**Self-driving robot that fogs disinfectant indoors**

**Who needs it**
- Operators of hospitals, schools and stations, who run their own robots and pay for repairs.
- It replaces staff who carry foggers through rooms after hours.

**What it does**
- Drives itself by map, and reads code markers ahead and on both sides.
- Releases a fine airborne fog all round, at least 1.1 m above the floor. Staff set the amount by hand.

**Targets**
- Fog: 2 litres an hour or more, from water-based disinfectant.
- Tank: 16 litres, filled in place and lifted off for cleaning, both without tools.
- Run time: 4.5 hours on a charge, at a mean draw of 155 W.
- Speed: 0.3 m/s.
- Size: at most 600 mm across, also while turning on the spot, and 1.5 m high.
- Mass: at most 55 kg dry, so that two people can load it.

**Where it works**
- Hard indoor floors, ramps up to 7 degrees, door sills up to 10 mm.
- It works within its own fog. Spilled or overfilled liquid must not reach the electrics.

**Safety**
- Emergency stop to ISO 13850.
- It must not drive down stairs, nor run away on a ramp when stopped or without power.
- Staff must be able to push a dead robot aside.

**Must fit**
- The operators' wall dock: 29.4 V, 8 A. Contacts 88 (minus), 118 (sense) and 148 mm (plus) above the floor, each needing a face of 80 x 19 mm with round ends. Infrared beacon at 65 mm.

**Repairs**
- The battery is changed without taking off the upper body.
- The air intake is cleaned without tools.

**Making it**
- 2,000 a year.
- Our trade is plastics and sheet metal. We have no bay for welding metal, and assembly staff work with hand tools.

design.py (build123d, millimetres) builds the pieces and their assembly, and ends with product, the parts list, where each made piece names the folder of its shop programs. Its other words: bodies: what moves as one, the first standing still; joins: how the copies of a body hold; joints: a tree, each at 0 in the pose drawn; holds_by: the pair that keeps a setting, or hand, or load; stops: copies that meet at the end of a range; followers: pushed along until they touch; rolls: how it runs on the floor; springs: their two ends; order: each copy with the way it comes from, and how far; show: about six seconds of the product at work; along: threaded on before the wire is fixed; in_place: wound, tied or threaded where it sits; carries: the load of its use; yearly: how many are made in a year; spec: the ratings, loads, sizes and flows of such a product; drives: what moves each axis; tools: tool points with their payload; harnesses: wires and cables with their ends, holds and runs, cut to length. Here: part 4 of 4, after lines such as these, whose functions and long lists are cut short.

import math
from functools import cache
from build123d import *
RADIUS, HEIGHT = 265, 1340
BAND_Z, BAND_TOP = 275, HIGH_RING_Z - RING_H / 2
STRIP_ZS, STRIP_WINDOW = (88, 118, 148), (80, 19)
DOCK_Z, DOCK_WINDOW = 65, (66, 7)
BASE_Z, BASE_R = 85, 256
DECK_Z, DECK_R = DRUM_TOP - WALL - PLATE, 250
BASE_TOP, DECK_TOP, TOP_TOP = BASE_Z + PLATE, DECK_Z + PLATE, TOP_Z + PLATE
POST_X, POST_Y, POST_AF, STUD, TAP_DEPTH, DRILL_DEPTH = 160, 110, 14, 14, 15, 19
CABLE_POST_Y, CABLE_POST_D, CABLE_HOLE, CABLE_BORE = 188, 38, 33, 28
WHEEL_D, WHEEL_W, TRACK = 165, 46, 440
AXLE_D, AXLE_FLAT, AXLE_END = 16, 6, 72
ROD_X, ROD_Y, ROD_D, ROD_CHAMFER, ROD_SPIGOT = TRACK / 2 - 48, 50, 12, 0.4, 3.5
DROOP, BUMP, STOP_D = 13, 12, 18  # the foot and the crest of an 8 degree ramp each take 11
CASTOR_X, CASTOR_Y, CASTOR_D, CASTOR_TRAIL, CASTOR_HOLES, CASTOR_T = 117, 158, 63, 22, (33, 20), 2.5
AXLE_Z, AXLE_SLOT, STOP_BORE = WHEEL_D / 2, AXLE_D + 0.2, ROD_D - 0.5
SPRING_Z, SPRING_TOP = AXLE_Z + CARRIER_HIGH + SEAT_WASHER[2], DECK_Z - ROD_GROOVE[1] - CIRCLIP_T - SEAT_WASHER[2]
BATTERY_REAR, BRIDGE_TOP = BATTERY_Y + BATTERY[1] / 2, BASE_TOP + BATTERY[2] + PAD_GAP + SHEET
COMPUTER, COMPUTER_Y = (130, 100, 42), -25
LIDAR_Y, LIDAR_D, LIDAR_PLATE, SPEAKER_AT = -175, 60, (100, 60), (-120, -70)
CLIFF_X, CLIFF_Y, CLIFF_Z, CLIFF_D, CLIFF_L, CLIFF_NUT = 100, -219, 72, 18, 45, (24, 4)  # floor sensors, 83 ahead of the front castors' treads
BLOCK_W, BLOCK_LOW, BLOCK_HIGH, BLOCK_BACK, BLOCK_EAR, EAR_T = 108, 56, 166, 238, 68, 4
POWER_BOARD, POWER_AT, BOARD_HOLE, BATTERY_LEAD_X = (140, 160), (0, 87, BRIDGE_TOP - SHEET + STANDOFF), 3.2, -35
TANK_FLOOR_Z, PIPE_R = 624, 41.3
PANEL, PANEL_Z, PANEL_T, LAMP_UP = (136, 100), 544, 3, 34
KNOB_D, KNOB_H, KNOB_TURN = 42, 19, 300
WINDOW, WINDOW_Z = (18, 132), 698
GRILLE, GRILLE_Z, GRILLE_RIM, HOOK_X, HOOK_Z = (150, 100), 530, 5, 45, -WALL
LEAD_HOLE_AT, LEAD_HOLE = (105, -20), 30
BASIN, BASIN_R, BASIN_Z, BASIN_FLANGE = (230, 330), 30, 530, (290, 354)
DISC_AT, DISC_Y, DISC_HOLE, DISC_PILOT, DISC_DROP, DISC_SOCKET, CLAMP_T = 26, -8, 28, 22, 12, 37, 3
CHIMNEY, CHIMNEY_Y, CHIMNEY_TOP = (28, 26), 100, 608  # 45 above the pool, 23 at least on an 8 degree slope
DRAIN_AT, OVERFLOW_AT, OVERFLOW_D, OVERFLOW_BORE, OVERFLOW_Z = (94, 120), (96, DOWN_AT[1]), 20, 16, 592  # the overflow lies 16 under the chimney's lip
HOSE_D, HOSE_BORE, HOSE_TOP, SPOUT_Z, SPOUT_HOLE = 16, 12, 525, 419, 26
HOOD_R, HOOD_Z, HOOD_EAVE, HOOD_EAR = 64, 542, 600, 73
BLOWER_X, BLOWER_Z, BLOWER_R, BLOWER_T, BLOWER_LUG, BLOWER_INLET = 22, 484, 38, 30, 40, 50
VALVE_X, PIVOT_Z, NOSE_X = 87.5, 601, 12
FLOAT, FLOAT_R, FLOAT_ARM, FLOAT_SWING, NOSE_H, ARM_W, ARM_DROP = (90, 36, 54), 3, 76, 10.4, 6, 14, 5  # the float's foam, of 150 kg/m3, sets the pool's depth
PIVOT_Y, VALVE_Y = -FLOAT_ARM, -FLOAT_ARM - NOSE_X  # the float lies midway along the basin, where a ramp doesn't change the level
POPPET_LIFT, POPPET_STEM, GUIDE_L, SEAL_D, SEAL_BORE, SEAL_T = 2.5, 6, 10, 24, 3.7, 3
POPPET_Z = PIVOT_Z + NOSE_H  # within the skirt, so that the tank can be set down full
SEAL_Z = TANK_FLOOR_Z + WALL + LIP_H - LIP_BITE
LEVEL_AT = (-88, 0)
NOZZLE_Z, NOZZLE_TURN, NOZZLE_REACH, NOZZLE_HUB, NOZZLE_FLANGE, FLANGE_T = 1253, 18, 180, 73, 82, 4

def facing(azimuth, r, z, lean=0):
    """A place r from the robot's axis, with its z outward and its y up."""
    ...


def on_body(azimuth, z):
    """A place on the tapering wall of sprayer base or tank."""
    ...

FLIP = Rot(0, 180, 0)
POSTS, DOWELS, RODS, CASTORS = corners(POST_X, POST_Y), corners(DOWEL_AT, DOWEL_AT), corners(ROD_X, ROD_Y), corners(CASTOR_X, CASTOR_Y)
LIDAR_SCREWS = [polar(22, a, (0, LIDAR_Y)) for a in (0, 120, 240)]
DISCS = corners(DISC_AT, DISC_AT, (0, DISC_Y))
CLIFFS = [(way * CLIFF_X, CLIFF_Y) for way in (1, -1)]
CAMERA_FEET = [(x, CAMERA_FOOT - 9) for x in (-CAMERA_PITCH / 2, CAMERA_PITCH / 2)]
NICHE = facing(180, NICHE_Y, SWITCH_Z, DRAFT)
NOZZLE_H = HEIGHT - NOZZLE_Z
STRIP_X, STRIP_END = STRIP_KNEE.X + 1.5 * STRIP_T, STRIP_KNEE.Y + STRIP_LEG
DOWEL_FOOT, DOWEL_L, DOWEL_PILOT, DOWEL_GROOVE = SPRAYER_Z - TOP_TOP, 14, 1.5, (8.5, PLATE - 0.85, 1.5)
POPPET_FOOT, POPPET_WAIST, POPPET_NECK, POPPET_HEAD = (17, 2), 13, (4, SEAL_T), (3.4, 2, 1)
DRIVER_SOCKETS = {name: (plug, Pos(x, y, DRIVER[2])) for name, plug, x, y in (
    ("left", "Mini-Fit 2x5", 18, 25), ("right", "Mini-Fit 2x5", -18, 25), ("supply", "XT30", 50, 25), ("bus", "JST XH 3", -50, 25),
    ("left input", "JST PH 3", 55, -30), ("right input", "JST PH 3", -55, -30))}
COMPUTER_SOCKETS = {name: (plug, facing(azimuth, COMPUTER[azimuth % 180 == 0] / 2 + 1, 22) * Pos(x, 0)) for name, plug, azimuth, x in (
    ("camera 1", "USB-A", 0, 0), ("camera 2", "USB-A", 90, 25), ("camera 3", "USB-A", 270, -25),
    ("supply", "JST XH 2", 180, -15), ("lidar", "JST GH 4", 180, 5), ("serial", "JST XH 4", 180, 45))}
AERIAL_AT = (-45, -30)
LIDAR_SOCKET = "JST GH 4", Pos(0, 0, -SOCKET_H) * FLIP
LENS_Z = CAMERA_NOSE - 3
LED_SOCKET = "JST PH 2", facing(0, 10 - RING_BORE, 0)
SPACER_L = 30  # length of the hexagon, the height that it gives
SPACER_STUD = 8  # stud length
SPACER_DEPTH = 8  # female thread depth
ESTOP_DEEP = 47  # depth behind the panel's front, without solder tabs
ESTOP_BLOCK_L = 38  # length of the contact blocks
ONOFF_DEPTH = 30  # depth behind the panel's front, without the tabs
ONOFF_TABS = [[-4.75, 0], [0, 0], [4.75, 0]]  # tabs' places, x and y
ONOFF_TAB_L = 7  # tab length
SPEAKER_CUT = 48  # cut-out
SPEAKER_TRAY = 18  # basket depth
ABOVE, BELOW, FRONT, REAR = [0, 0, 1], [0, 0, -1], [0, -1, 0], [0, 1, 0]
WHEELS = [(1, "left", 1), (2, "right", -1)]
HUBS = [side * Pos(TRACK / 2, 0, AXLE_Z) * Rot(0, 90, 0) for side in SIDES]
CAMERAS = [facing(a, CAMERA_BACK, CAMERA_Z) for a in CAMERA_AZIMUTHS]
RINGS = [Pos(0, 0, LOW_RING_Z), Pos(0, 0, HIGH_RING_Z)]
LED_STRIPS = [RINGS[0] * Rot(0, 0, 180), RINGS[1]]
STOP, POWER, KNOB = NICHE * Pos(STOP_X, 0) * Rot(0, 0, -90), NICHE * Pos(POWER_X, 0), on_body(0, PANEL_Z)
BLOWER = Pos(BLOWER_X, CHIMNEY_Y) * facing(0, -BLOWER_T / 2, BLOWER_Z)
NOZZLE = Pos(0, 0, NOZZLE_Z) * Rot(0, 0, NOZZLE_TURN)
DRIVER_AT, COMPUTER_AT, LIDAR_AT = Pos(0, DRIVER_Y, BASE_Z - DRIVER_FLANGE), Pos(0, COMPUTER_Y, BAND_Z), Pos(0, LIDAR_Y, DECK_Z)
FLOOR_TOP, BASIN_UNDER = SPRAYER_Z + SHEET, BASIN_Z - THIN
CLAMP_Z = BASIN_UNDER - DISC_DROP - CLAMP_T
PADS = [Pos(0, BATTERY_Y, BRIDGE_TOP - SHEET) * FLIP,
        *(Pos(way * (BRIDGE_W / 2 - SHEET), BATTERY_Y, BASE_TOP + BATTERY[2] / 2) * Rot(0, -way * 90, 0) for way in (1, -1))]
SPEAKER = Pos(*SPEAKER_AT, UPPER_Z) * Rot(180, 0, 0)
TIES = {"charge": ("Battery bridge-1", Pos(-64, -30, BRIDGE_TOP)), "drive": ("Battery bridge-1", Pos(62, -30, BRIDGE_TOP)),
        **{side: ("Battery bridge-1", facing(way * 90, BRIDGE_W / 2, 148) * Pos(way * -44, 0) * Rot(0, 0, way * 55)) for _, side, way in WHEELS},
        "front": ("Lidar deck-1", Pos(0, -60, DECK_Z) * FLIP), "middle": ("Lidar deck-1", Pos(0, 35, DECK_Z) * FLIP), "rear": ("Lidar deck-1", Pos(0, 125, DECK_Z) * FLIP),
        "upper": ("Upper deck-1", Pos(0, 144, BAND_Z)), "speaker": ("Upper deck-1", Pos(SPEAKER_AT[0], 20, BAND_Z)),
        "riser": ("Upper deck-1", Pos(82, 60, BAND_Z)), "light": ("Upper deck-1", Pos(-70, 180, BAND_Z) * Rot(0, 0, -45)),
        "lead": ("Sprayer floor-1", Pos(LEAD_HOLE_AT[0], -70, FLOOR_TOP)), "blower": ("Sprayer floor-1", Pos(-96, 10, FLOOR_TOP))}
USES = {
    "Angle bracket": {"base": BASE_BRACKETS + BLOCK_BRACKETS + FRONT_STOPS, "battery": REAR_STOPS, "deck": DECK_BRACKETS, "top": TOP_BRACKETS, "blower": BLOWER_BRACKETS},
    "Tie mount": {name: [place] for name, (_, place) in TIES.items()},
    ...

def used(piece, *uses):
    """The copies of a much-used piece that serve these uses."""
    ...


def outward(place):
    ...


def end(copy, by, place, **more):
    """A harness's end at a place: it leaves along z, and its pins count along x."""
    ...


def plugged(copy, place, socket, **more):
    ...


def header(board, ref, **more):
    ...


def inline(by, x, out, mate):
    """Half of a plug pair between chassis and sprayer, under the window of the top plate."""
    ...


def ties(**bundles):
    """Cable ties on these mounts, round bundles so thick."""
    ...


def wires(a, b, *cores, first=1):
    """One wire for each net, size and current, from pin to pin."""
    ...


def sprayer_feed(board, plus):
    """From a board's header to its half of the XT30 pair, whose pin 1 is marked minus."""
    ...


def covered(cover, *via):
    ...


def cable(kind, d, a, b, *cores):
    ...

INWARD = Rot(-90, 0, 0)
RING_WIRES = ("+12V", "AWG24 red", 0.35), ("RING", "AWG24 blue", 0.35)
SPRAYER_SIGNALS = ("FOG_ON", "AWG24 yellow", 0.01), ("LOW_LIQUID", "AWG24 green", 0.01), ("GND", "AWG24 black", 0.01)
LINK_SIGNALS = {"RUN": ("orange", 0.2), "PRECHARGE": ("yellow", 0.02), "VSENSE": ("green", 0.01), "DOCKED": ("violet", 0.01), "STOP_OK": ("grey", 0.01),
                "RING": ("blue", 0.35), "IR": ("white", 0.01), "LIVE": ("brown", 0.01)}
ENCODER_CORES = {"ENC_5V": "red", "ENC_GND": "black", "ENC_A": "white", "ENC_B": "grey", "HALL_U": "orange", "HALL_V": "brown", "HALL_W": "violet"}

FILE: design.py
def motor_cable(side, a, b, phases):
    prefix = side[0].upper()
    return cable("3x1 + 7x0.14 flexible motor cable", 6, a, b, *((f"{prefix}_{net}", f"{colour} 0.14 mm2", 0.05) for net, colour in ENCODER_CORES.items()),
                 *((f"{prefix}_{net}", f"{colour} 1 mm2", 6) for net, colour in zip(phases, ("yellow", "green", "blue"))))


HARNESSES = [
    {"name": "Battery lead", "after": "Battery-1",
     "ends": {"pack": end("Battery-1", "lead", Pos(BATTERY_LEAD_X, BATTERY_REAR, BASE_TOP + 52) * INWARD, pitch=5), "board": header("Power", "J1", out=REAR)},
     "runs": [["pack", 75, "board"]],
     "wires": wires("pack", "board", ("GND", "AWG12 silicone black", 15), ("VBAT", "AWG12 silicone red", 15))},
    {"name": "Charge", "after": "Power board-1",
     "ends": {**{name: end(f"Charging strip-{n}", "spade 6.3", Pos(-STRIP_X, STRIP_END, z) * INWARD * Rot(0, 0, 90))
                 for n, (name, z) in enumerate(zip(("minus", "dock", "plus"), STRIP_ZS), 1)},
              "receiver": end("Dock receiver-1", "lead", Pos(-20, -BLOCK_BACK, DOCK_Z) * INWARD, pitch=2), "strip": plugged("LED strip-1", LED_STRIPS[0], LED_SOCKET, after="@ring 1"),
              "charge": header("Power", "J2"), "infrared": header("Power", "J6"), "ring": header("Power", "J7")},
     "holds": {"fork": {"at": [-32, -160, 160], "along": REAR}, "tie": ties(charge=7)["charge"]},
     "runs": [["minus", 112, [-44, -208, 110], "fork"], ["dock", 90, "fork"], ["plus", 72, "fork"], ["receiver", 140, [-20, -218, 85], "fork"], ["strip", 150, [-6, -220, 85], "fork"],
              covered("braid", "fork", 145, [-58, -70, 182], "tie"), ["tie", 110, "charge"], ["tie", 90, "infrared"], ["tie", 80, "ring"]],
     "wires": [["CHARGE", "charge.1", "plus.1", "AWG16 red", 8], ["DOCK", "charge.2", "dock.1", "AWG20 white", 0.01], ["GND", "charge.3", "minus.1", "AWG16 black", 8],
               *wires("infrared", "receiver", ("+12V", "AWG24 red", 0.02), ("GND", "AWG24 black", 0.02), ("IR", "AWG24 white", 0.01)), *wires("ring", "strip", *RING_WIRES)]},
    {"name": "Drive supply", "after": "Power board-1",
     "ends": {"board": header("Power", "J3"), "driver": plugged("Servo driver-1", DRIVER_AT, DRIVER_SOCKETS["supply"])},
     "holds": ties(drive=5.8), "runs": [["board", 90, "drive", 190, "driver"]],
     "wires": wires("board", "driver", ("GND", "AWG16 silicone black", 12), ("VM", "AWG16 silicone red", 12))},
    *({"name": f"{side.title()} motor", "after": "Power board-1",
       "ends": {"motor": end(f"Hub axle-{n}", "lead", HUBS[n - 1] * Pos(0, 0, -AXLE_END) * FLIP), "board": header("Power", f"J{7 + n}", keyed="black housing, on its wheel's side")},
       "holds": ties(**{side: 6}), "runs": [["motor", 135, [way * 108, -2, 103], side, 180, [way * 65, -95, 172], "board"]],
       "cables": [motor_cable(side, "motor", "board", ("U", "V", "W"))]}
      for n, side, way in WHEELS),
    *({"name": f"{side.title()} driver lead", "after": "Power board-1",  # like its supply and CAN leads, long enough to lower the driver by 70 and unplug it
       "ends": {"board": header("Power", f"J{9 + n}", keyed="white housing, in line with its socket on the driver"), "driver": plugged("Servo driver-1", DRIVER_AT, DRIVER_SOCKETS[side], keyed=f"label: {side}")},
       "runs": [["board", 205, "driver"]], "cables": [motor_cable(side, "board", "driver", ("DRIVE_U", "DRIVE_V", "W"))]}
      for n, side, _ in WHEELS),
    *({"name": f"{side.title()} floor sensor", "after": "Power board-1",
       "ends": {"sensor": end(f"Floor sensor-{n}", "lead", Pos(*CLIFFS[n - 1], CLIFF_Z + CLIFF_L)),
                "driver": plugged("Servo driver-1", DRIVER_AT, DRIVER_SOCKETS[f"{side} input"], keyed="the two inputs act alike")},
       "runs": [["sensor", 140, "driver"]],
       "cables": [cable("3x0.14 cable", 3.2, "driver", "sensor", ("IO_5V", "brown", 0.03), ("IO_GND", "blue", 0.03), (f"{side[0].upper()}_FLOOR", "black", 0.01))]}
      for n, side, _ in WHEELS),
    {"name": "Trunk", "after": "Controller board-1",
     "ends": {"link": header("Power", "J5", out=REAR), "spray": header("Power", "J4", out=REAR),
              "controller": header("Controller", "J1"), "can": header("Controller", "J2"), "signals": header("Controller", "J6"),
              "driver": plugged("Servo driver-1", DRIVER_AT, DRIVER_SOCKETS["bus"]), "lidar": plugged("Lidar base-1", LIDAR_AT, LIDAR_SOCKET),
              "computer": plugged("Computer-1", COMPUTER_AT, COMPUTER_SOCKETS["supply"]), "scan": plugged("Computer-1", COMPUTER_AT, COMPUTER_SOCKETS["lidar"]),
              **{name: end("Stop contacts-1", "ferrule", STOP * Pos(0, way * ESTOP_BLOCK_L / 2, 8 - ESTOP_DEEP) * Rot(-way * 90, 0, 0)) for name, way in (("stop in", 1), ("stop out", -1))},
              "power": end("Power switch-1", "spade 2.8", POWER * Pos(0, 0, -ONOFF_DEPTH - ONOFF_TAB_L) * FLIP, pitch=2 * ONOFF_TABS[2][0]),
              "feed": inline("XT30", 8, BELOW, "Sprayer lead.feed"), "command": inline("JST SM 3", -8, BELOW, "Sprayer lead.command")},
     "holds": {**ties(front=6.4, middle=6.4, rear=6.4, upper=10, riser=5.7), "foot": {"at": [0, CABLE_POST_Y, DECK_Z - 8], "along": ABOVE},
               "fork": {"at": [0, 100, 365], "along": ABOVE}},
     "runs": [["driver", 205, "front"], ["lidar", 190, "front"], ["front", 100, "middle", 95, "rear", 70, "foot"], ["link", 70, "foot"], ["spray", 55, "foot"],
              covered("braid", "foot", 110, [0, CABLE_POST_Y - 2, BAND_Z], "upper"),
              ["upper", 90, "controller"], ["upper", 110, "can"], ["upper", 125, "computer"], ["upper", 125, "scan"],
              covered("sleeve", "upper", 110, "fork"), ["fork", 125, "stop in"], ["fork", 135, "stop out"], ["fork", 105, "power"],
              ["upper", 105, "signals"], ["upper", 130, "riser"], ["riser", 200, "feed"], ["riser", 200, "command"]],  # slack to lift the sprayer and unplug it
     "wires": [*wires("link", "controller", ("+12V", "AWG22 red", 0.8), ("GND", "AWG22 black", 1.2), *((net, f"AWG26 {colour}", amps) for net, (colour, amps) in LINK_SIGNALS.items())),
               *wires("link", "computer", ("+12V", "AWG22 red", 1.3), ("GND", "AWG22 black", 1.3), first=11),
               *wires("link", "power", ("LOGIC", "AWG22 brown", 1.5), ("SWITCHED", "AWG22 orange", 1.5), first=13),
               ["+12V", "link.15", "stop in.1", "AWG22 red", 0.22], ["COIL", "link.16", "stop out.1", "AWG22 yellow", 0.22],
               *sprayer_feed("spray", "VSPRAY"), *wires("signals", "command", *SPRAYER_SIGNALS)],
     "cables": [cable("3x0.14 twisted-pair cable", 3.2, "can", "driver", ("CANH", "yellow", 0.05), ("CANL", "green", 0.05), ("GND", "black", 0.05)),
                cable("4x0.14 twisted-pair cable", 3.2, "scan", "lidar", ("+5V", "red", 0.4), ("GND", "black", 0.4), ("LIDAR_TX", "white", 0.01), ("LIDAR_RX", "green", 0.01))]},
    {"name": "Serial", "after": "Controller board-1",
     "ends": {"board": header("Controller", "J3"), "computer": plugged("Computer-1", COMPUTER_AT, COMPUTER_SOCKETS["serial"])},
     "runs": [covered("twisted", "board", 50, "computer")],
     "wires": wires("board", "computer", ("TX>RX", "AWG26 white", 0.01), ("RX>TX", "AWG26 green", 0.01), ("GND", "AWG26 black", 0.01), ("VOICE", "AWG26 yellow", 0.01))},
    {"name": "Loudspeaker", "after": "Controller board-1",
     "ends": {"board": header("Controller", "J4"), "coil": end("Loudspeaker terminals-1", "solder", SPEAKER * facing(0, SPEAKER_CUT / 2 - 0.8, -SPEAKER_TRAY - 1.2), pitch=6)},
     "holds": ties(speaker=2.8), "runs": [covered("twisted", "board", 55, "speaker", 75, "coil")],
     "wires": wires("board", "coil", ("SPEAKER", "AWG24 red", 0.4), ("GND", "AWG24 black", 0.4))},
    *({"name": f"Camera {n}", "after": f"@camera {n}",
       "ends": {"camera": end(f"Camera-{n}", "lead", place * FLIP), "computer": plugged("Computer-1", COMPUTER_AT, COMPUTER_SOCKETS[f"camera {n}"])},
       "runs": [["camera", 120 if n == 1 else 130, "computer"]], "cables": [{"kind": "USB cable", "d": 3.5, "from": "camera", "to": "computer", "amps": 0.2}]}
      for n, place in enumerate(CAMERAS, 1)),
    {"name": "Upper ring", "after": "@ring 2",
     "ends": {"board": header("Controller", "J5"), "strip": plugged("LED strip-2", RINGS[1], LED_SOCKET)},
     "holds": ties(light=2.8), "runs": [covered("twisted", "board", 85, "light", 145, "strip")], "wires": wires("board", "strip", *RING_WIRES)},
    {"name": "Sprayer lead", "after": "@oscillator",
     "ends": {"supply": header("Fog", "J1"), "signals": header("Fog", "J2"), "feed": inline("XT30", 8, ABOVE, "Trunk.feed"), "command": inline("JST SM 3", -8, ABOVE, "Trunk.command")},
     "holds": ties(lead=5.7),
     "runs": [["supply", 80, "lead"], ["signals", 60, "lead"], *(["lead", 105, [LEAD_HOLE_AT[0] + x, LEAD_HOLE_AT[1], FLOOR_TOP], name] for name, x in (("feed", 4), ("command", -4)))],
     "wires": [*sprayer_feed("supply", "+24V>VSPRAY"), *wires("signals", "command", *SPRAYER_SIGNALS)]},
    {"name": "Blower", "after": "@oscillator",
     "ends": {"board": header("Fog", "J4"), "motor": end("Blower-1", "lead", BLOWER * Pos(-BLOWER_R, 6, 6) * Rot(0, -90, 0), pitch=2)},
     "holds": ties(blower=2.8), "runs": [covered("twisted", "motor", 150, "blower", 145, "board")],
     "wires": wires("board", "motor", ("BLOWER_FEED", "AWG24 red", 0.17), ("BLOWER", "AWG24 black", 0.17))},
    {"name": "Level", "after": "@basin",
     "ends": {"board": header("Fog", "J5"), "switch": end("Level switch-1", "lead", Pos(*LEVEL_AT, BASIN_Z - 12) * FLIP, pitch=2)},
     "holds": {"tape": {"by": "tape", "on": "Basin-1", "at": [LEVEL_AT[0], -55, BASIN_UNDER - 1.6], "along": FRONT}},
     "runs": [covered("twisted", "switch", 65, "tape", 140, "board")], "wires": wires("board", "switch", ("LEVEL", "AWG24 black", 0.01), ("GND", "AWG24 black", 0.01))},

    *({"name": f"Transducer {n}", "after": "@basin",
       "ends": {"board": header("Fog", ref, keyed="the four discs are alike, and any may go in any socket"),
                "disc": end(f"Transducer-{n}", "lead", Pos(*spot, CLAMP_Z) * FLIP, pitch=3)},
       "holds": {"tape": {"by": "tape", "on": "Transducer plate-1", "at": [x, DISC_Y - 48, CLAMP_Z - 1.8], "along": FRONT}},
       "runs": [covered("twisted", "disc", lead, "tape", 130, "board")],
       "wires": wires("board", "disc", (f"FEED{int(ref[1]) - 5}", "AWG22 silicone red", 1.2), (f"DISC{int(ref[1]) - 5}", "AWG22 silicone yellow", 1.2))}
      for n, (spot, ref, x, lead) in enumerate(zip(DISCS, ("J8", "J7", "J9", "J6"), (14, -14, 44, -44), (35, 35, 85, 85)), 1)),
    {"name": "Panel", "after": "@panel",
     "ends": {"board": header("Fog", "J3"), "knob": end("Potentiometer-1", "solder", KNOB * Pos(0, -15, -3) * FLIP, pitch=5),
              "lamp": end("Level lamp-1", "solder", KNOB * Pos(0, LAMP_UP, -5) * FLIP, pitch=2.5)},
     "holds": {"fork": {"at": [0, -172, 505], "along": BELOW}},
     "runs": [["knob", 35, "fork"], ["lamp", 85, "fork"], covered("sleeve", "fork", 100, "board")],
     "wires": [*wires("board", "knob", ("+5V", "AWG26 red", 0.01), ("KNOB", "AWG26 white", 0.01), ("GND", "AWG26 black", 0.01)),
               *wires("board", "lamp", ("LAMP", "AWG26 orange", 0.01), ("GND", "AWG26 black", 0.01), first=4)]},
]


# Parts list, motion and order of assembly

def made(material, finish, *names, **more):
    return {name: {"folder": name.lower().replace(" ", "_"), "material": material, "finish": finish, **more} for name in names}


def unit(bought, finish, grams, *threads, **more):
    return {"bought": bought, "finish": finish, "grams": grams, **({"threads": list(threads)} if threads else {}), **more}


def thread(male, d, pitch, z0, z1, x=0, y=0):
    return {"male": male, "d": d, "pitch": pitch, "from": [x, y, z0], "to": [x, y, z1]}


def numbered(piece, count, first=1):
    return [f"{piece}-{n}" for n in range(first, first + count)]


def put(copies, way=ABOVE, travel=40):
    return {"put": [copies] if isinstance(copies, str) else copies, "from": list(way), "travel": travel}


def drive_in(piece, use):
    """Steps for the copies of one use, each along its own axis."""
    ways = {}
    for name, place in zip(used(piece, use), USES[piece][use]):
        ways.setdefault(tuple(round(v, 4) for v in outward(place)), []).append(name)
    return [put(names, way, 30) for way, names in ways.items()]


def group(name, first, *steps):
    return {"group": name, "steps": [{"put": [first]}, *steps]}


def on_rods(piece, n):
    """The copies on the two rods of one wheel."""
    return [f"{piece}-{n}", f"{piece}-{n + 2}"]


def hub_fixed(n):
    return [f"Hub axle-{n}", f"Hub stator-{n}", f"Hub encoder-{n}", *numbered("Hub bearing inner", 2, 2 * n - 1)]


def hub_turning(n):
    return [f"Hub rim-{n}", f"Hub magnets-{n}", f"Hub cover-{n}", f"Hub seal-{n}", f"Tyre-{n}", *numbered("Hub bearing outer", 2, 2 * n - 1)]


def drive_steps(n, side):
    return [group(f"{side} drive", f"Wheel carrier-{n}", put(on_rods("Guide bush", n), ABOVE, 70),
                  put(hub_fixed(n) + hub_turning(n), BELOW, 160), put(f"Axle cap-{n}", BELOW, 90), *drive_in("Screw M6x30", side)),
            put(f"@{side} drive", ABOVE, 240)]


def camera_steps(n, place):
    out = Vector(outward(place))
    return [group(f"camera {n}", f"Camera bracket-{n}", put([f"Camera-{n}", f"Camera lens-{n}"], out), *drive_in("Screw M3x8", f"camera {n}")),
            {"put": [f"@camera {n}"], "path": [list(out * -15), [0, 0, 170]]}]


def ring_steps(n, way):
    return [group(f"ring {n}", f"Light ring-{n}", put(f"LED strip-{n}", BELOW)), put(f"@ring {n}", way, 120)]


HUB = "hub servo motor 6.5 inch, 24 V 150 W, 6 N m, with tyre, sealed 6002 bearings, Hall sensors and 4096-count encoder"
CASTOR = "twin-wheel swivel castor 63, polyurethane, plate 80 x 54, 50 kg"
LIDAR = "2D lidar 60 x 39 with brushless scanner motor, 360 degrees, 25 m, 10 Hz, 5 V 2 W, UART"
CAMERA = "USB code camera 720p with lens hood and lead, 5 V 1 W"
CLIFF = "infrared floor sensor M18 x 1 with background suppression, 150 mm, 5 V 0.15 W, NPN, with two nuts and lead"
ESTOP = "emergency stop button 22 mm, 40 mm head, twist release, 1 NC"
ONOFF = "panel push button 19 mm, latching, flush, 5 A"
POT = "rotary potentiometer 16 mm, 10k linear, D shaft 20, M7"
LOUDSPEAKER = "full-range loudspeaker 52 x 52 x 32, 8 ohm, 5 W"
LEVEL = "PP reed float switch M8, 100 V 0.5 A, with nut and lead"
FAN = "centrifugal blower 76 x 30 with potted brushless motor, 24 V 4 W, 22 m3/h"

product = {
    "name": "Disinfection fogging robot, 16 L",
    "yearly": 2000,
    "pieces": {
        **made("mild steel S235", "black paint", "Base plate", "Lidar deck", "Upper deck", "Top plate"),
        **made("free-cutting steel 11SMnPb30", "zinc steel", "Lower post", "Upper post"),
        **made("free-cutting steel 11SMnPb30", "zinc steel", "Sprayer post", threads=[thread(False, 6, 1, 0, TAP_DEPTH)]),
        **made("free-cutting steel 11SMnPb30", "blackened steel", "Slot post"),
        **made("steel DC01", "zinc steel", "Angle bracket"),
        **made("galvanised steel DX51D", "zinc steel", "Camera bracket", "Battery bridge", "Sprayer floor", "Lidar plate"),
        **made("steel DC01", "white paint", "Hatch"),
        **made("hardened shaft steel", "steel", "Guide rod"),
        **made("spring steel", "blackened steel", "Wheel spring"),
        **made("rubber NR", "black rubber", "Bump stop", "Droop stop"),
        **made("aluminium 6061-T6", "aluminium", "Axle cap"),
        **made("aluminium A356", "aluminium", "Wheel carrier"),
        **made("aluminium 6063-T6", "aluminium", "Heat sink"),
        **made("aluminium 5052-H32", "aluminium", "Transducer plate"),
        **made("brass C260", "nickel", "Charging strip"),
        **made("stainless steel 303", "stainless steel", "Dowel", threads=[thread(True, 6, 1, DOWEL_FOOT + DOWEL_PILOT + 2, DOWEL_FOOT + DOWEL_PILOT + STUD)]),
        **made("stainless steel 316", "stainless steel", "Poppet spring", "Pivot pin"),
        **made("ABS", "white plastic", "Drum", "Camera band", "Shoulder", "Sprayer housing", "Air grille", "Knob", "Tank", "Tank floor", "Placard",
               "Collar", "Nozzle foot", "Nozzle body", "Nozzle cover"),
        **made("ABS", "black plastic", "Camera bezel", "Left lid", "Right lid", "Cable post", "Deck drain", "Overflow funnel"),
        **made("ABS V0", "black plastic", "Contact block", "Air duct"),
        **made("acrylic", "#b4aaff plastic", "Light ring"),
        **made("acrylic", "black plastic", "Knob panel"),
        **made("SAN", "#45443f plastic", "Level window"),
        **made("PP", "light grey plastic", "Basin", "Fog hood", "Valve stand", "Float arm"),
        **made("PTFE", "white plastic", "Poppet"),
        **made("PVC", "white plastic", "Mist tube"),
        **made("silicone", "grey rubber", "Poppet seal", "Overflow hose"),  # the seal is of 40 Shore A
        # Closed-cell EPDM for pads and seals, closed-cell polyethylene for the float, open-cell polyether of 45 pores an inch for the filter
        **made("foam", "dark grey foam", "Battery pad", "Basin gasket", "Blower gasket", "Float"),
        **made("foam", "black foam", "Deck gasket", "Lidar seal", "Air filter"),
        **made("FR4", "green", "Power board", "Controller board", "Fog board"),
        "Hub axle": unit(HUB, "steel", 110, material="steel"),
        "Hub stator": unit(HUB, "copper", 1250),
        "Hub encoder": unit(HUB, "green plastic", 15),
        "Hub magnets": unit(HUB, "nickel", 230),
        "Hub rim": unit(HUB, "aluminium", 560, material="aluminium"),
        "Hub cover": unit(HUB, "black paint", 125, material="aluminium"),
        "Hub seal": unit(HUB, "black rubber", 4),
        "Hub bearing inner": unit(HUB, "steel", 13),
        "Hub bearing outer": unit(HUB, "steel", 17),
        "Tyre": unit(HUB, "black rubber", 420, material="rubber"),
        "Castor plate": unit(CASTOR, "zinc steel", 110, material="zinc steel"),
        "Castor fork": unit(CASTOR, "zinc steel", 110, material="zinc steel"),
        "Castor wheel": unit(CASTOR, "dark grey plastic", 100),
        "Guide bush": unit("linear ball bush 12 x 21 x 57, long, 657 N", "ground steel", 80, material="bearing steel"),
        "Seat washer": {"bought": "ISO7089 M12"},
        "Rod circlip": unit("shaft circlip DIN 471 12 x 1, groove 11.5 x 1.1", "blackened spring steel", 0.5, material="spring steel"),
        "Rod washer": unit("thick washer DIN 7349 M6, 17 x 6.4 x 3", "blackened steel", 4.6, material="steel"),
        "Ring spacer": unit("male-female hexagon standoff M4 x 30 + 8, 7 across flats, brass", "brass", 10.82, thread(True, 4, 0.7, -1.05, -SPACER_STUD),
                            thread(False, 4, 0.7, SPACER_L, SPACER_L - SPACER_DEPTH), material="brass"),
        "Keyhole standoff": unit("self-clinching keyhole standoff 5.4 x 10, for a board of 1.6", "stainless steel", 2, material="stainless steel 303"),
        "Board thumb screw": unit("knurled thumb screw M3 x 6, with collar, head 12 x 7.5", "stainless steel", 3.5, thread(True, 3, 0.5, 0, -6), material="stainless steel 303"),
        "Drain hose": unit("silicone hose, bore 8, wall 2, 361 long", "white rubber", 26, material="silicone"),
        "Hose stopper": unit("barbed PP end plug for hose of 8 bore", "white plastic", 1.7, material="PP"),
        "Hose holder": unit("self-adhesive nylon clip for 12 mm hose, base 20 x 20", "white plastic", 1.4, material="PA6"),
        "Hose clip": unit("spring band hose clip 16 x 10, stainless", "stainless steel", 3.7, material="stainless spring steel 301", flexible=True),
        "Drain clip": unit("spring band hose clip 12 x 8, stainless", "stainless steel", 2.3, material="stainless spring steel 301", flexible=True),
        "Flashing": unit("self-adhesive EPDM lip profile 4 x 7, 1530 long", "white rubber", 16, material="rubber EPDM"),
        "Battery": unit("lithium-ion battery 7S 25.2 V 28 Ah, with protection board, thermistor, 25 A fuse, pull strap and XT60 lead", "blue plastic", 4600),
        "Servo driver": unit("dual hub servo driver 20 to 48 V, 2 x 15 A, CAN, two stop inputs, 150 x 97 x 31", "black paint", 420),
        "Computer": unit("fanless navigation computer with Wi-Fi, 12 V 15 W", "dark grey paint", 560, thread(True, 6.35, 0.7, COMPUTER[2], COMPUTER[2] + 7, *AERIAL_AT)),
        "Aerial": unit("Wi-Fi stub aerial 2.4 GHz, SMA", "black plastic", 7, thread(False, 6.35, 0.7, 0, 7.5)),
        "Lidar base": unit(LIDAR, "black plastic", 120, *(thread(False, 4, 0.7, 0, 8, x, y - LIDAR_Y) for x, y in LIDAR_SCREWS)),
        "Lidar head": unit(LIDAR, "black plastic", 50),
        "Camera": unit(CAMERA, "light grey plastic", 55, thread(False, 12, 0.5, LENS_Z, LENS_Z - 8), *(thread(False, 3, 0.5, 0, 7, x) for x, _ in CAMERA_FEET)),
        "Camera lens": unit(CAMERA, "black plastic", 4, thread(True, 12, 0.5, 0, -6)),
        "Dock receiver": unit("infrared docking receiver bar, 12 V 0.2 W", "black plastic", 14),
        "Floor sensor": unit(CLIFF, "black plastic", 22, thread(True, CLIFF_D, 1, 1, CLIFF_L - 10)),
        "Sensor nut": unit(CLIFF, "black plastic", 1.2, thread(False, CLIFF_D, 1, 0, CLIFF_NUT[1])),
        "LED strip": unit("silicone-sleeved LED strip for a groove, lit on its outer face, blue-violet, 8 x 2 x 1620, 12 V 4 W", "#6a50ff plastic", 36, material="silicone"),
        "Loudspeaker": unit(LOUDSPEAKER, "zinc steel", 67, material="zinc steel"),
        "Loudspeaker magnet": unit(LOUDSPEAKER, "black ferrite", 37),
        "Loudspeaker cone": unit(LOUDSPEAKER, "black paper", 1.4, material="paper", flexible=True),
        "Loudspeaker terminals": unit(LOUDSPEAKER, "tin", 0.4),
        "Stop button": unit(ESTOP, "yellow plastic", 14, thread(True, 22, 1.5, -13, -0.5)),
        "Stop head": unit(ESTOP, "red plastic", 14),
        "Stop nut": unit(ESTOP, "grey plastic", 4, thread(False, 22, 1.5, -8, -2)),
        "Stop contacts": unit(ESTOP, "grey plastic", 17),
        "Power switch": unit(ONOFF, "stainless steel", 22, thread(True, 19, 1, -16, 0)),
        "Power button": unit(ONOFF, "stainless steel", 4),
        "Power nut": unit(ONOFF, "nickel", 4, thread(False, 19, 1, -5, -2)),
        "Potentiometer": unit(POT, "zinc steel", 6.5, thread(True, 7, 0.75, 1, 7)),
        "Potentiometer shaft": unit(POT, "aluminium", 1.6),
        "Potentiometer nut": unit(POT, "nickel", 0.8, thread(False, 7, 0.75, 2, 4.5)),
        "Level lamp": {"bought": "LED 3", "finish": "#502020 plastic"},
        "Blower": unit(FAN, "black plastic", 60),
        "Impeller": unit(FAN, "dark grey plastic", 28),
        "Transducer": unit("ultrasonic fog transducer 1.7 MHz 30 W, glass-coated 25 mm disc in a 36 mm cup, with lead", "stainless steel", 24),
        "Transducer seal": unit("transducer sealing ring 36 x 22, FKM", "black rubber", 3, material="rubber FKM"),
        "Level switch": unit(LEVEL, "white plastic", 8, thread(True, 8, 1.25, -12, 0), material="PP"),
        "Level seal": {"bought": "ORING 8x2", "material": "rubber FKM"},
        "Level nut": unit(LEVEL, "white plastic", 0.6, thread(False, 8, 1.25, 0, 7), material="PP"),
        "Transistor": unit("power transistor BU406F, TO-220F, 200 V 7 A", "black plastic", 2),
        "Dowel ring": unit("round wire snap ring DIN 7993 A10, on a shaft 10, wire 0.8", "stainless steel", 0.12, material="stainless spring steel 301", flexible=True),
        "Grommet": unit("rubber grommet for a 30 mm hole, 30 x 24, 2 mm panel", "black rubber", 4.2, material="rubber", flexible=True),
        "Edge guard": unit("self-adhesive rubber grommet strip for 4 mm plate, 105 long", "black rubber", 1.5, material="rubber"),
        "Pivot clip": {"bought": "DIN6799 3.2", "material": "stainless steel 316", "finish": "stainless steel"},
        "Clinch nut M4": {"bought": "CLINCH M4"},
        "Clinch nut M6": {"bought": "CLINCH M6"},
        "Thumb screw": unit("knurled thumb screw M4 x 8, with collar, head 16 x 9.5", "zinc steel", 8.6, thread(True, 4, 0.7, 0, -8), material="zinc steel"),
        "Basin washer": unit("large washer ISO 7093 M6, A4", "stainless steel", 2.8, material="stainless steel 316"),
        **{name: unit(f"waterproof closed-cell foam tape 3 x 2, {length} long", "white foam", grams, material="foam")
           for name, length, grams in (("Tube tape", 240, 0.2), ("Nozzle tape", 218, 0.2), ("Deck tape", 1486, 1.3), ("Hatch tape", 615, 0.5))},
        "Tie mount": unit("self-adhesive cable tie mount 19 x 19", "white plastic", 1, material="PA6"),
        "Standoff": {"bought": "STANDOFF M3x10"},
        # Machine screws are bought with a locking patch (DIN 267-28), and studs are set with threadlocker; the names leave this out
        **{f"Screw {name.split()[1]}": {"bought": name, "material": "stainless steel 316", "finish": "stainless steel"}
           for name in ("ISO7380 M3x6", "ISO7380 M3x8", "ISO7380 M4x6", "ISO7380 M4x8", "ISO7380 M4x10")},
        "Screw M6x12": {"bought": "ISO7380 M6x12"},
        "Screw M6x16": {"bought": "ISO7380 M6x16", "material": "stainless steel 316", "finish": "blackened steel"},
        "Screw M6x30": {"bought": "ISO4762 M6x30"},
        "Tapping screw": {"bought": "TAPPING 3.5x13", "material": "stainless steel 316", "finish": "stainless steel"},
    },
    "bodies": {
        "chassis": ["Base plate-1"],
        **{f"{side} carrier": [f"Wheel carrier-{n}", f"Axle cap-{n}", *on_rods("Guide bush", n), *on_rods("Seat washer", n), *used("Screw M6x30", side), *hub_fixed(n)] for n, side, _ in WHEELS},
        **{f"{side} hub": hub_turning(n) for n, side, _ in WHEELS},
        **{f"fork {n}": [f"Castor fork-{n}"] for n in range(1, 5)},
        **{f"castor {n}": [f"Castor wheel-{n}"] for n in range(1, 5)},
        "scanner": ["Lidar head-1"],
        "impeller": ["Impeller-1"],
        "dial": ["Potentiometer shaft-1", "Knob-1"],
        "float arm": ["Float arm-1", "Float-1"],
        "valve": ["Poppet-1", "Poppet seal-1"],
        "mushroom": ["Stop head-1"],
        "button": ["Power button-1"],
    },
    "joins": [
        *([name, f"Wheel carrier-{n}", "glue"] for n in (1, 2) for name in on_rods("Guide bush", n)),  # retaining compound; shoulder and washer shut each in
        *([f"Rod circlip-{n}", f"Guide rod-{n}", "snap"] for n in range(1, 5)),
        *([name, "Battery bridge-1", "press"] for name in numbered("Keyhole standoff", 2)),
        *([f"{stop} stop-{n}", f"Guide rod-{n}", "press"] for stop in ("Bump", "Droop") for n in range(1, 5)),
        *([name, "Contact block-1", "glue"] for name in [*numbered("Charging strip", 3), "Dock receiver-1"]),
        *([name, "Camera band-1", "glue"] for name in [*numbered("Camera bezel", 3), "Light ring-2"]),
        *([f"LED strip-{n}", f"Light ring-{n}", "press"] for n in (1, 2)),
        *([name, "Fog board-1", "solder"] for name in numbered("Transistor", 4)),
        *([mount, under, "glue"] for mount, (under, _) in zip(numbered("Tie mount", len(TIES)), TIES.values())),
        *([name, "Top plate-1", "snap"] for name in numbered("Dowel ring", 4)),
        *([name, "Base plate-1", "press"] for name in numbered("Clinch nut M6", 16)),
        *([name, "Sprayer floor-1", "press"] for name in numbered("Clinch nut M4", 4)),
        *([name, sheet, "press"] for use, sheet in (("power", "Battery bridge-1"), ("control", "Upper deck-1"), ("fog", "Sprayer floor-1")) for name in used("Standoff", use)),
        *([name, "Base plate-1", "glue"] for name in numbered("Edge guard", 2)),
        *([name, "Battery bridge-1", "glue"] for name in numbered("Battery pad", 3)),
        ["Knob panel-1", "Sprayer housing-1", "glue"],
        ["Level lamp-1", "Knob panel-1", "glue"],
        ["Knob-1", "Potentiometer shaft-1", "press"],
        ["Air grille-1", "Sprayer housing-1", "snap"],
        ["Pivot clip-1", "Pivot pin-1", "snap"],
        ["Poppet seal-1", "Poppet-1", "snap"],
        ["Basin gasket-1", "Sprayer housing-1", "glue"],
        ["Flashing-1", "Sprayer housing-1", "glue"],
        ["Blower gasket-1", "Basin-1", "press"],
        ["Lidar seal-1", "Lidar deck-1", "glue"],
        ["Deck tape-1", "Lidar deck-1", "glue"],
        ["Hatch tape-1", "Drum-1", "glue"],
        *(["Overflow funnel-1", plate, "glue"] for plate in ("Upper deck-1", "Top plate-1")),  # silicone sealant
        ["Overflow hose-1", "Basin-1", "press"],
        ["Hose clip-1", "Overflow hose-1", "clamp"],
        ["Hose stopper-1", "Drain hose-1", "press"],
        ["Hose holder-1", "Sprayer housing-1", "glue"],
        ["Drain hose-1", "Hose holder-1", "snap"],
        ["Drain hose-1", "Basin-1", "press"],
        ["Drain clip-1", "Drain hose-1", "clamp"],  # held open with pliers, through the housing's open bottom, while the spigot goes in
        ["Float-1", "Float arm-1", "press"],
        ["Tank floor-1", "Tank-1", "glue"],  # methacrylate, dispensed into the trough round the rim and laid on the pipe's end; each tank is then leak tested
        ["Level window-1", "Tank-1", "glue"],
        ["Placard-1", "Tank-1", "glue"],
        ["Collar-1", "Tank-1", "glue"],  # its sleeve is bedded in the same adhesive, which covers the pipe's seam from the bore
        ["Tank-1", "Sprayer housing-1", "rests"],
        ["Left lid-1", "Tank-1", "rests"],
        ["Right lid-1", "Tank-1", "rests"],
        ["Tube tape-1", "Collar-1", "glue"],
        ["Tube tape-1", "Mist tube-1", "press"],
        ["Nozzle tape-1", "Nozzle foot-1", "glue"],
        ["Nozzle tape-1", "Mist tube-1", "press"],
        ["Nozzle foot-1", "Nozzle body-1", "glue"],
        ["Nozzle cover-1", "Nozzle body-1", "weld"],  # ultrasonic, arm by arm; the energy director melts away and is left out
    ],
    "joints": [
        *({"name": f"{side} suspension", "type": "slide", "on": "chassis", "moves": f"{side} carrier", "at": [way * ROD_X, ROD_Y, SPRING_Z], "axis": ABOVE, "range": [-DROOP, BUMP]}
          for _, side, way in WHEELS),
        *({"name": f"{side} wheel", "type": "hinge", "on": f"{side} carrier", "moves": f"{side} hub", "at": [way * TRACK / 2, 0, AXLE_Z], "axis": [1, 0, 0]} for _, side, way in WHEELS),
        *({"name": f"swivel {n}", "type": "hinge", "on": "chassis", "moves": f"fork {n}", "at": [x, y, BASE_Z - 10], "axis": ABOVE} for n, (x, y) in enumerate(CASTORS, 1)),
        *({"name": f"castor wheel {n}", "type": "hinge", "on": f"fork {n}", "moves": f"castor {n}", "at": [x, y + CASTOR_TRAIL, CASTOR_D / 2], "axis": [1, 0, 0]}
          for n, (x, y) in enumerate(CASTORS, 1)),
        {"name": "lidar", "type": "hinge", "on": "chassis", "moves": "scanner", "at": [0, LIDAR_Y, DECK_TOP + 20], "axis": ABOVE},
        {"name": "blower", "type": "hinge", "on": "chassis", "moves": "impeller", "at": [BLOWER_X, CHIMNEY_Y, BLOWER_Z], "axis": REAR},
        {"name": "knob", "type": "hinge", "on": "chassis", "moves": "dial", "at": list(KNOB.position), "axis": outward(KNOB * FLIP), "range": [-KNOB_TURN / 2, KNOB_TURN / 2],
         "holds_by": ["Potentiometer shaft-1", "Potentiometer-1"]},
        {"name": "float", "type": "hinge", "on": "chassis", "moves": "float arm", "at": [VALVE_X, PIVOT_Y, PIVOT_Z], "axis": [-1, 0, 0], "range": [0, FLOAT_SWING], "holds_by": "load"},
        {"name": "poppet", "type": "slide", "on": "chassis", "moves": "valve", "at": [VALVE_X, VALVE_Y, TANK_FLOOR_Z], "axis": ABOVE, "range": [0, POPPET_LIFT]},
        {"name": "stop", "type": "slide", "on": "chassis", "moves": "mushroom", "at": list(STOP.position), "axis": outward(STOP * FLIP), "range": [0, 5]},
        {"name": "power", "type": "slide", "on": "chassis", "moves": "button", "at": list(POWER.position), "axis": outward(POWER * FLIP), "range": [0, 2.5]},
    ],
    "stops": [
        *({"joint": f"{side} suspension", "at": BUMP, "between": [f"Seat washer-{n}", f"Bump stop-{n}"]} for n, side, _ in WHEELS),
        *({"joint": f"{side} suspension", "at": -DROOP, "between": [f"Wheel carrier-{n}", f"Droop stop-{n}"]} for n, side, _ in WHEELS),
        {"joint": "float", "at": FLOAT_SWING, "between": ["Float arm-1", "Basin-1"]},
        {"joint": "poppet", "at": 0, "between": ["Poppet seal-1", "Tank floor-1"]},
    ],
    "followers": [{"joint": "poppet", "between": ["Poppet-1", "Float arm-1"], "toward": -1}],
    "springs": [
        *({"copy": f"Wheel spring-{n}", "from": ["chassis", [x, y, SPRING_TOP]], "to": ["left carrier" if x > 0 else "right carrier", [x, y, SPRING_Z]]} for n, (x, y) in enumerate(RODS, 1)),
        {"copy": "Poppet spring-1", "from": ["chassis", [VALVE_X, VALVE_Y, TANK_FLOOR_Z]], "to": ["valve", [VALVE_X, VALVE_Y, POPPET_Z + POPPET_FOOT[1]]]},
    ],
    "drives": [
        *({"joint": f"{side} wheel", "by": [f"Hub stator-{n}", f"Hub magnets-{n}"], "rated": 6, "peak": 12, "speed": 210} for n, side, _ in WHEELS),  # 0.3 m/s
        {"joint": "lidar", "by": ["Lidar base-1", "Lidar head-1"], "rated": 0.005, "peak": 0.01, "speed": 3600},
        {"joint": "blower", "by": ["Blower-1", "Impeller-1"], "rated": 0.008, "peak": 0.015, "speed": 18000},
    ],
    "rolls": {"along": FRONT, "wheels": [*([f"{side} wheel", f"Tyre-{n}"] for n, side, _ in WHEELS), *([f"castor wheel {n}", f"Castor wheel-{n}"] for n in range(1, 5))]},
    "tools": [{"on": "Tank floor-1", "at": [0, 0, WINDOW_Z], "payload_kg": 16}],
    "carries": [{"on": ["Tank floor-1"], "newtons": 160}],
    "harnesses": HARNESSES,
    "order": [
        {"put": ["Base plate-1"]}, put(numbered("Clinch nut M6", 16)), *(put(f"Edge guard-{n}", [way, 0, 0], 170) for n, _, way in WHEELS),
        *(put([f"Castor plate-{n}", f"Castor fork-{n}", f"Castor wheel-{n}"], BELOW) for n in range(1, 5)), *drive_in("Screw M6x12", "castors"),
        put(used("Angle bracket", "base")), *drive_in("Screw M4x6", "base"),
        put(numbered("Lower post", 4) + numbered("Guide rod", 4)), *drive_in("Screw M6x16", "base"), *drive_in("Rod washer", "base"), *drive_in("Screw M6x12", "base"),
        put(numbered("Droop stop", 4), ABOVE, 150),
        *(step for n, side, _ in WHEELS for step in drive_steps(n, side)),
        put(numbered("Seat washer", 4), ABOVE, 80), put(numbered("Bump stop", 4), ABOVE, 70), put(numbered("Wheel spring", 4), ABOVE, 90),
        put(numbered("Seat washer", 4, 5)), put(numbered("Rod circlip", 4)),
        put(numbered("Floor sensor", 2) + numbered("Sensor nut", 2)), put(numbered("Sensor nut", 2, 3), BELOW),
        put("Servo driver-1", BELOW, 120), *drive_in("Screw M4x8", "driver"),
        group("contacts", "Contact block-1", put([*numbered("Charging strip", 3), "Dock receiver-1"], FRONT)), put("@contacts", FRONT), *drive_in("Screw M4x8", "block"),
        group("bridge", "Battery bridge-1", put([*used("Standoff", "power"), *numbered("Keyhole standoff", 2), "Battery pad-1"], BELOW, 100),
              *(put(f"Battery pad-{n}", outward(PADS[n - 1])) for n in (2, 3))),
        put("@bridge", ABOVE, 150), *drive_in("Screw M4x6", "bridge"),
        *(step for use in ("charge", "drive", "left", "right") for step in drive_in("Tie mount", use)),
        {"put": ["Power board-1"], "path": [[0, 8, 0], [0, 0, 4], [0, 180, 0]]}, put(numbered("Board thumb screw", 2), ABOVE, 15),
        group("lidar", "Lidar plate-1", put(["Lidar base-1", "Lidar head-1"]), *drive_in("Screw M4x8", "lidar")),
        group("deck", "Lidar deck-1", put(used("Angle bracket", "deck") + used("Tie mount", "front", "middle", "rear"), BELOW), *drive_in("Screw M4x6", "deck"),
              put("@lidar", BELOW, 50), *drive_in("Screw M4x6", "lidar"), put(["Lidar seal-1", "Deck tape-1"], ABOVE, 50)),
        put("Deck drain-1", ABOVE, 160), put("Deck gasket-2"),
        put("@deck"), *drive_in("Rod washer", "deck"), *drive_in("Screw M6x12", "deck"), put(numbered("Slot post", 4)), put("Deck gasket-1"), put("Cable post-1"),
        group("upper deck", "Upper deck-1", put(used("Standoff", "control"), BELOW),
              put(["Loudspeaker-1", "Loudspeaker magnet-1", "Loudspeaker cone-1", "Loudspeaker terminals-1"], BELOW, 50), *drive_in("Screw M3x6", "speaker")),
        put("@upper deck"), put(numbered("Upper post", 4)), put("Overflow funnel-1", ABOVE, 80),
        put(["Computer-1", *used("Tie mount", "upper", "speaker", "riser", "light")]),
        *drive_in("Screw M4x6", "computer"), put("Aerial-1"),
        put("Controller board-1"), *drive_in("Screw M3x6", "control"),
        put("Drum-1", ABOVE, 390), *drive_in("Screw M4x8", "drum"), put(numbered("Ring spacer", 4), BELOW), *ring_steps(1, BELOW), *drive_in("Screw M4x8", "ring"),
        group("band", "Camera band-1", *(put(f"Camera bezel-{n}", outward(place)) for n, place in enumerate(CAMERAS, 1))),
        put("@band", ABOVE, 170), *drive_in("Screw M4x8", "band"),
        *(step for n, place in enumerate(CAMERAS, 1) for step in camera_steps(n, place)), *drive_in("Screw M4x6", "cameras"),
        *ring_steps(2, ABOVE),
        put("Top plate-1"), *drive_in("Screw M6x16", "top"), put(used("Angle bracket", "top")), *drive_in("Screw M4x6", "top"),
        group("shoulder", "Shoulder-1", put(["Stop button-1", "Stop head-1"], outward(NICHE), 120), put("Stop nut-1", outward(NICHE * FLIP), 60),
              put("Stop contacts-1", outward(NICHE * FLIP)),
              put(["Power switch-1", "Power button-1"], outward(NICHE), 120), put("Power nut-1", outward(NICHE * FLIP), 60)),
        put("@shoulder", ABOVE, 110), *drive_in("Screw M4x10", "shoulder"),
        put("Battery-1", REAR, 340), {"put": used("Angle bracket", "battery"), "path": [[0, 0, 10], [0, 110, 0]]},
        {"put": numbered("Thumb screw", 2), "path": [[0, 0, 15], [0, 100, 0]]}, put("Hatch tape-1", REAR), put("Hatch-1", REAR), *drive_in("Screw M4x10", "hatch"),
        group("float", "Float arm-1", put("Float-1", BELOW)),
        group("valve", "Valve stand-1", put("@float"), put("Pivot pin-1", [1, 0, 0]), put("Pivot clip-1", REAR)),
        group("basin", "Basin-1", put(numbered("Transducer seal", 4), BELOW), put(numbered("Transducer", 4), BELOW), put("Transducer plate-1", BELOW),
              *drive_in("Tapping screw", "discs"), put("Level seal-1", ABOVE, 100), put("Level switch-1", ABOVE, 110), put("Level nut-1", BELOW),
              put("Fog hood-1", ABOVE, 100), *drive_in("Tapping screw", "hood"), put("@valve", ABOVE, 100), *drive_in("Tapping screw", "stand"),
              put(["Blower gasket-1", "Overflow hose-1"], BELOW), put("Hose clip-1", BELOW, 120)),
        group("oscillator", "Fog board-1", put(numbered("Transistor", 4))),
        group("floor", "Sprayer floor-1", put(used("Standoff", "fog") + numbered("Clinch nut M4", 4), BELOW),
              put(["Grommet-1", *used("Angle bracket", "blower"), *used("Tie mount", "lead", "blower")]),
              *drive_in("Screw M4x6", "blower"), put(["Blower-1", "Impeller-1"], FRONT), *drive_in("Screw M4x8", "blower"),
              put("Heat sink-1"), *drive_in("Screw M4x8", "sink"), put("Air duct-1", ABOVE, 100), *drive_in("Screw M4x6", "duct"),
              put("@oscillator"), *drive_in("Screw M3x6", "fog"), *drive_in("Screw M3x8", "transistors")),
        group("panel", "Knob panel-1", put(["Potentiometer-1", "Potentiometer shaft-1"], outward(KNOB * FLIP)), put("Potentiometer nut-1", outward(KNOB)),
              put("Level lamp-1", outward(KNOB * FLIP)), put("Knob-1", outward(KNOB))),
        group("sprayer", "Sprayer housing-1", {"put": ["Flashing-1"], "in_place": "wound"}, put("@panel", outward(KNOB)),
              *(put(name, outward(on_body(180, GRILLE_Z))) for name in ("Air filter-1", "Air grille-1", "Hose holder-1")),
              {"put": ["Drain hose-1"], "in_place": "threaded"}, put(["Drain clip-1", "Hose stopper-1"]), put("Basin gasket-1"), put("@basin", ABOVE, 290),
              put(numbered("Sprayer post", 4), BELOW, 180), put(numbered("Basin washer", 4)), *drive_in("Screw M6x16", "basin"), put("@floor", BELOW, 110),
              put(numbered("Dowel", 4), BELOW), put(numbered("Dowel ring", 4), BELOW)),
        put("@sprayer", ABOVE, 90),
        group("tank floor", "Tank floor-1", put("Poppet spring-1", BELOW), put("Poppet-1", BELOW), put("Poppet seal-1")),
        group("tank", "Tank-1", {"put": ["Level window-1"], "path": [[0, 20, 0], [0, 0, -180]]}, put("@tank floor", BELOW, 220), put("Collar-1"),
              {"put": ["Tube tape-1"], "in_place": "wound"}, put("Placard-1", [1, 0, 0])),
        put("@tank", ABOVE, 60), put(["Left lid-1", "Right lid-1"]),
        put("Mist tube-1", ABOVE, 50),
        group("nozzle", "Nozzle body-1", put("Nozzle cover-1"), put("Nozzle foot-1", BELOW), {"put": ["Nozzle tape-1"], "in_place": "wound"}), put("@nozzle"),
    ],
    "show": [
        {"move": {"power": 2.5}, "seconds": 0.3},
        {"light": True, "move": {"knob": 135, "lidar": 360, "blower": 720}, "seconds": 1},
        {"move": {"roll": 600, "lidar": 1800, "blower": 3600, "float": 10}, "seconds": 2, "steady": True},
        {"move": {"roll": 750, "lidar": 2160, "blower": 4320, "left suspension": BUMP, "right suspension": BUMP}, "seconds": 0.5, "steady": True},
        {"move": {"roll": 900, "lidar": 2520, "blower": 5040, "left suspension": 0, "right suspension": 0, "float": 0}, "seconds": 0.5, "steady": True},
        {"move": {"roll": 750, "lidar": 2880, "blower": 5760, **{f"swivel {n}": 180 for n in range(1, 5)}}, "seconds": 0.7},
        {"move": {"roll": 300, "lidar": 3960, "blower": 7920}, "seconds": 1.5, "steady": True},
    ],
    "spec": {"size": [2 * RADIUS, 2 * RADIUS, HEIGHT], "grams": 48400, "volts": 25.2, "watts": 155, "run_hours": 4.5,
             "flows": [{"of": "water", "bar": 0.015, "in": [VALVE_X, VALVE_Y, SEAL_Z + 30], "out": [VALVE_X + 12, VALVE_Y + 4, TANK_FLOOR_Z - GUIDE_L],
                        "open": {"float": FLOAT_SWING}, "shut": {"float": 0}, "bore": 2},
                       {"of": "water", "bar": 0.01, "in": [*OVERFLOW_AT, OVERFLOW_Z - 3], "out": [*OVERFLOW_AT, SPOUT_Z + 3], "bore": 8},
                       {"of": "air", "bar": 0.0003, "in": [0, CHIMNEY_Y, HOOD_Z], "out": list((NOZZLE * Pos(NOZZLE_REACH - 10, 0, NOZZLE_H - 18)).position), "bore": 15}]},
}
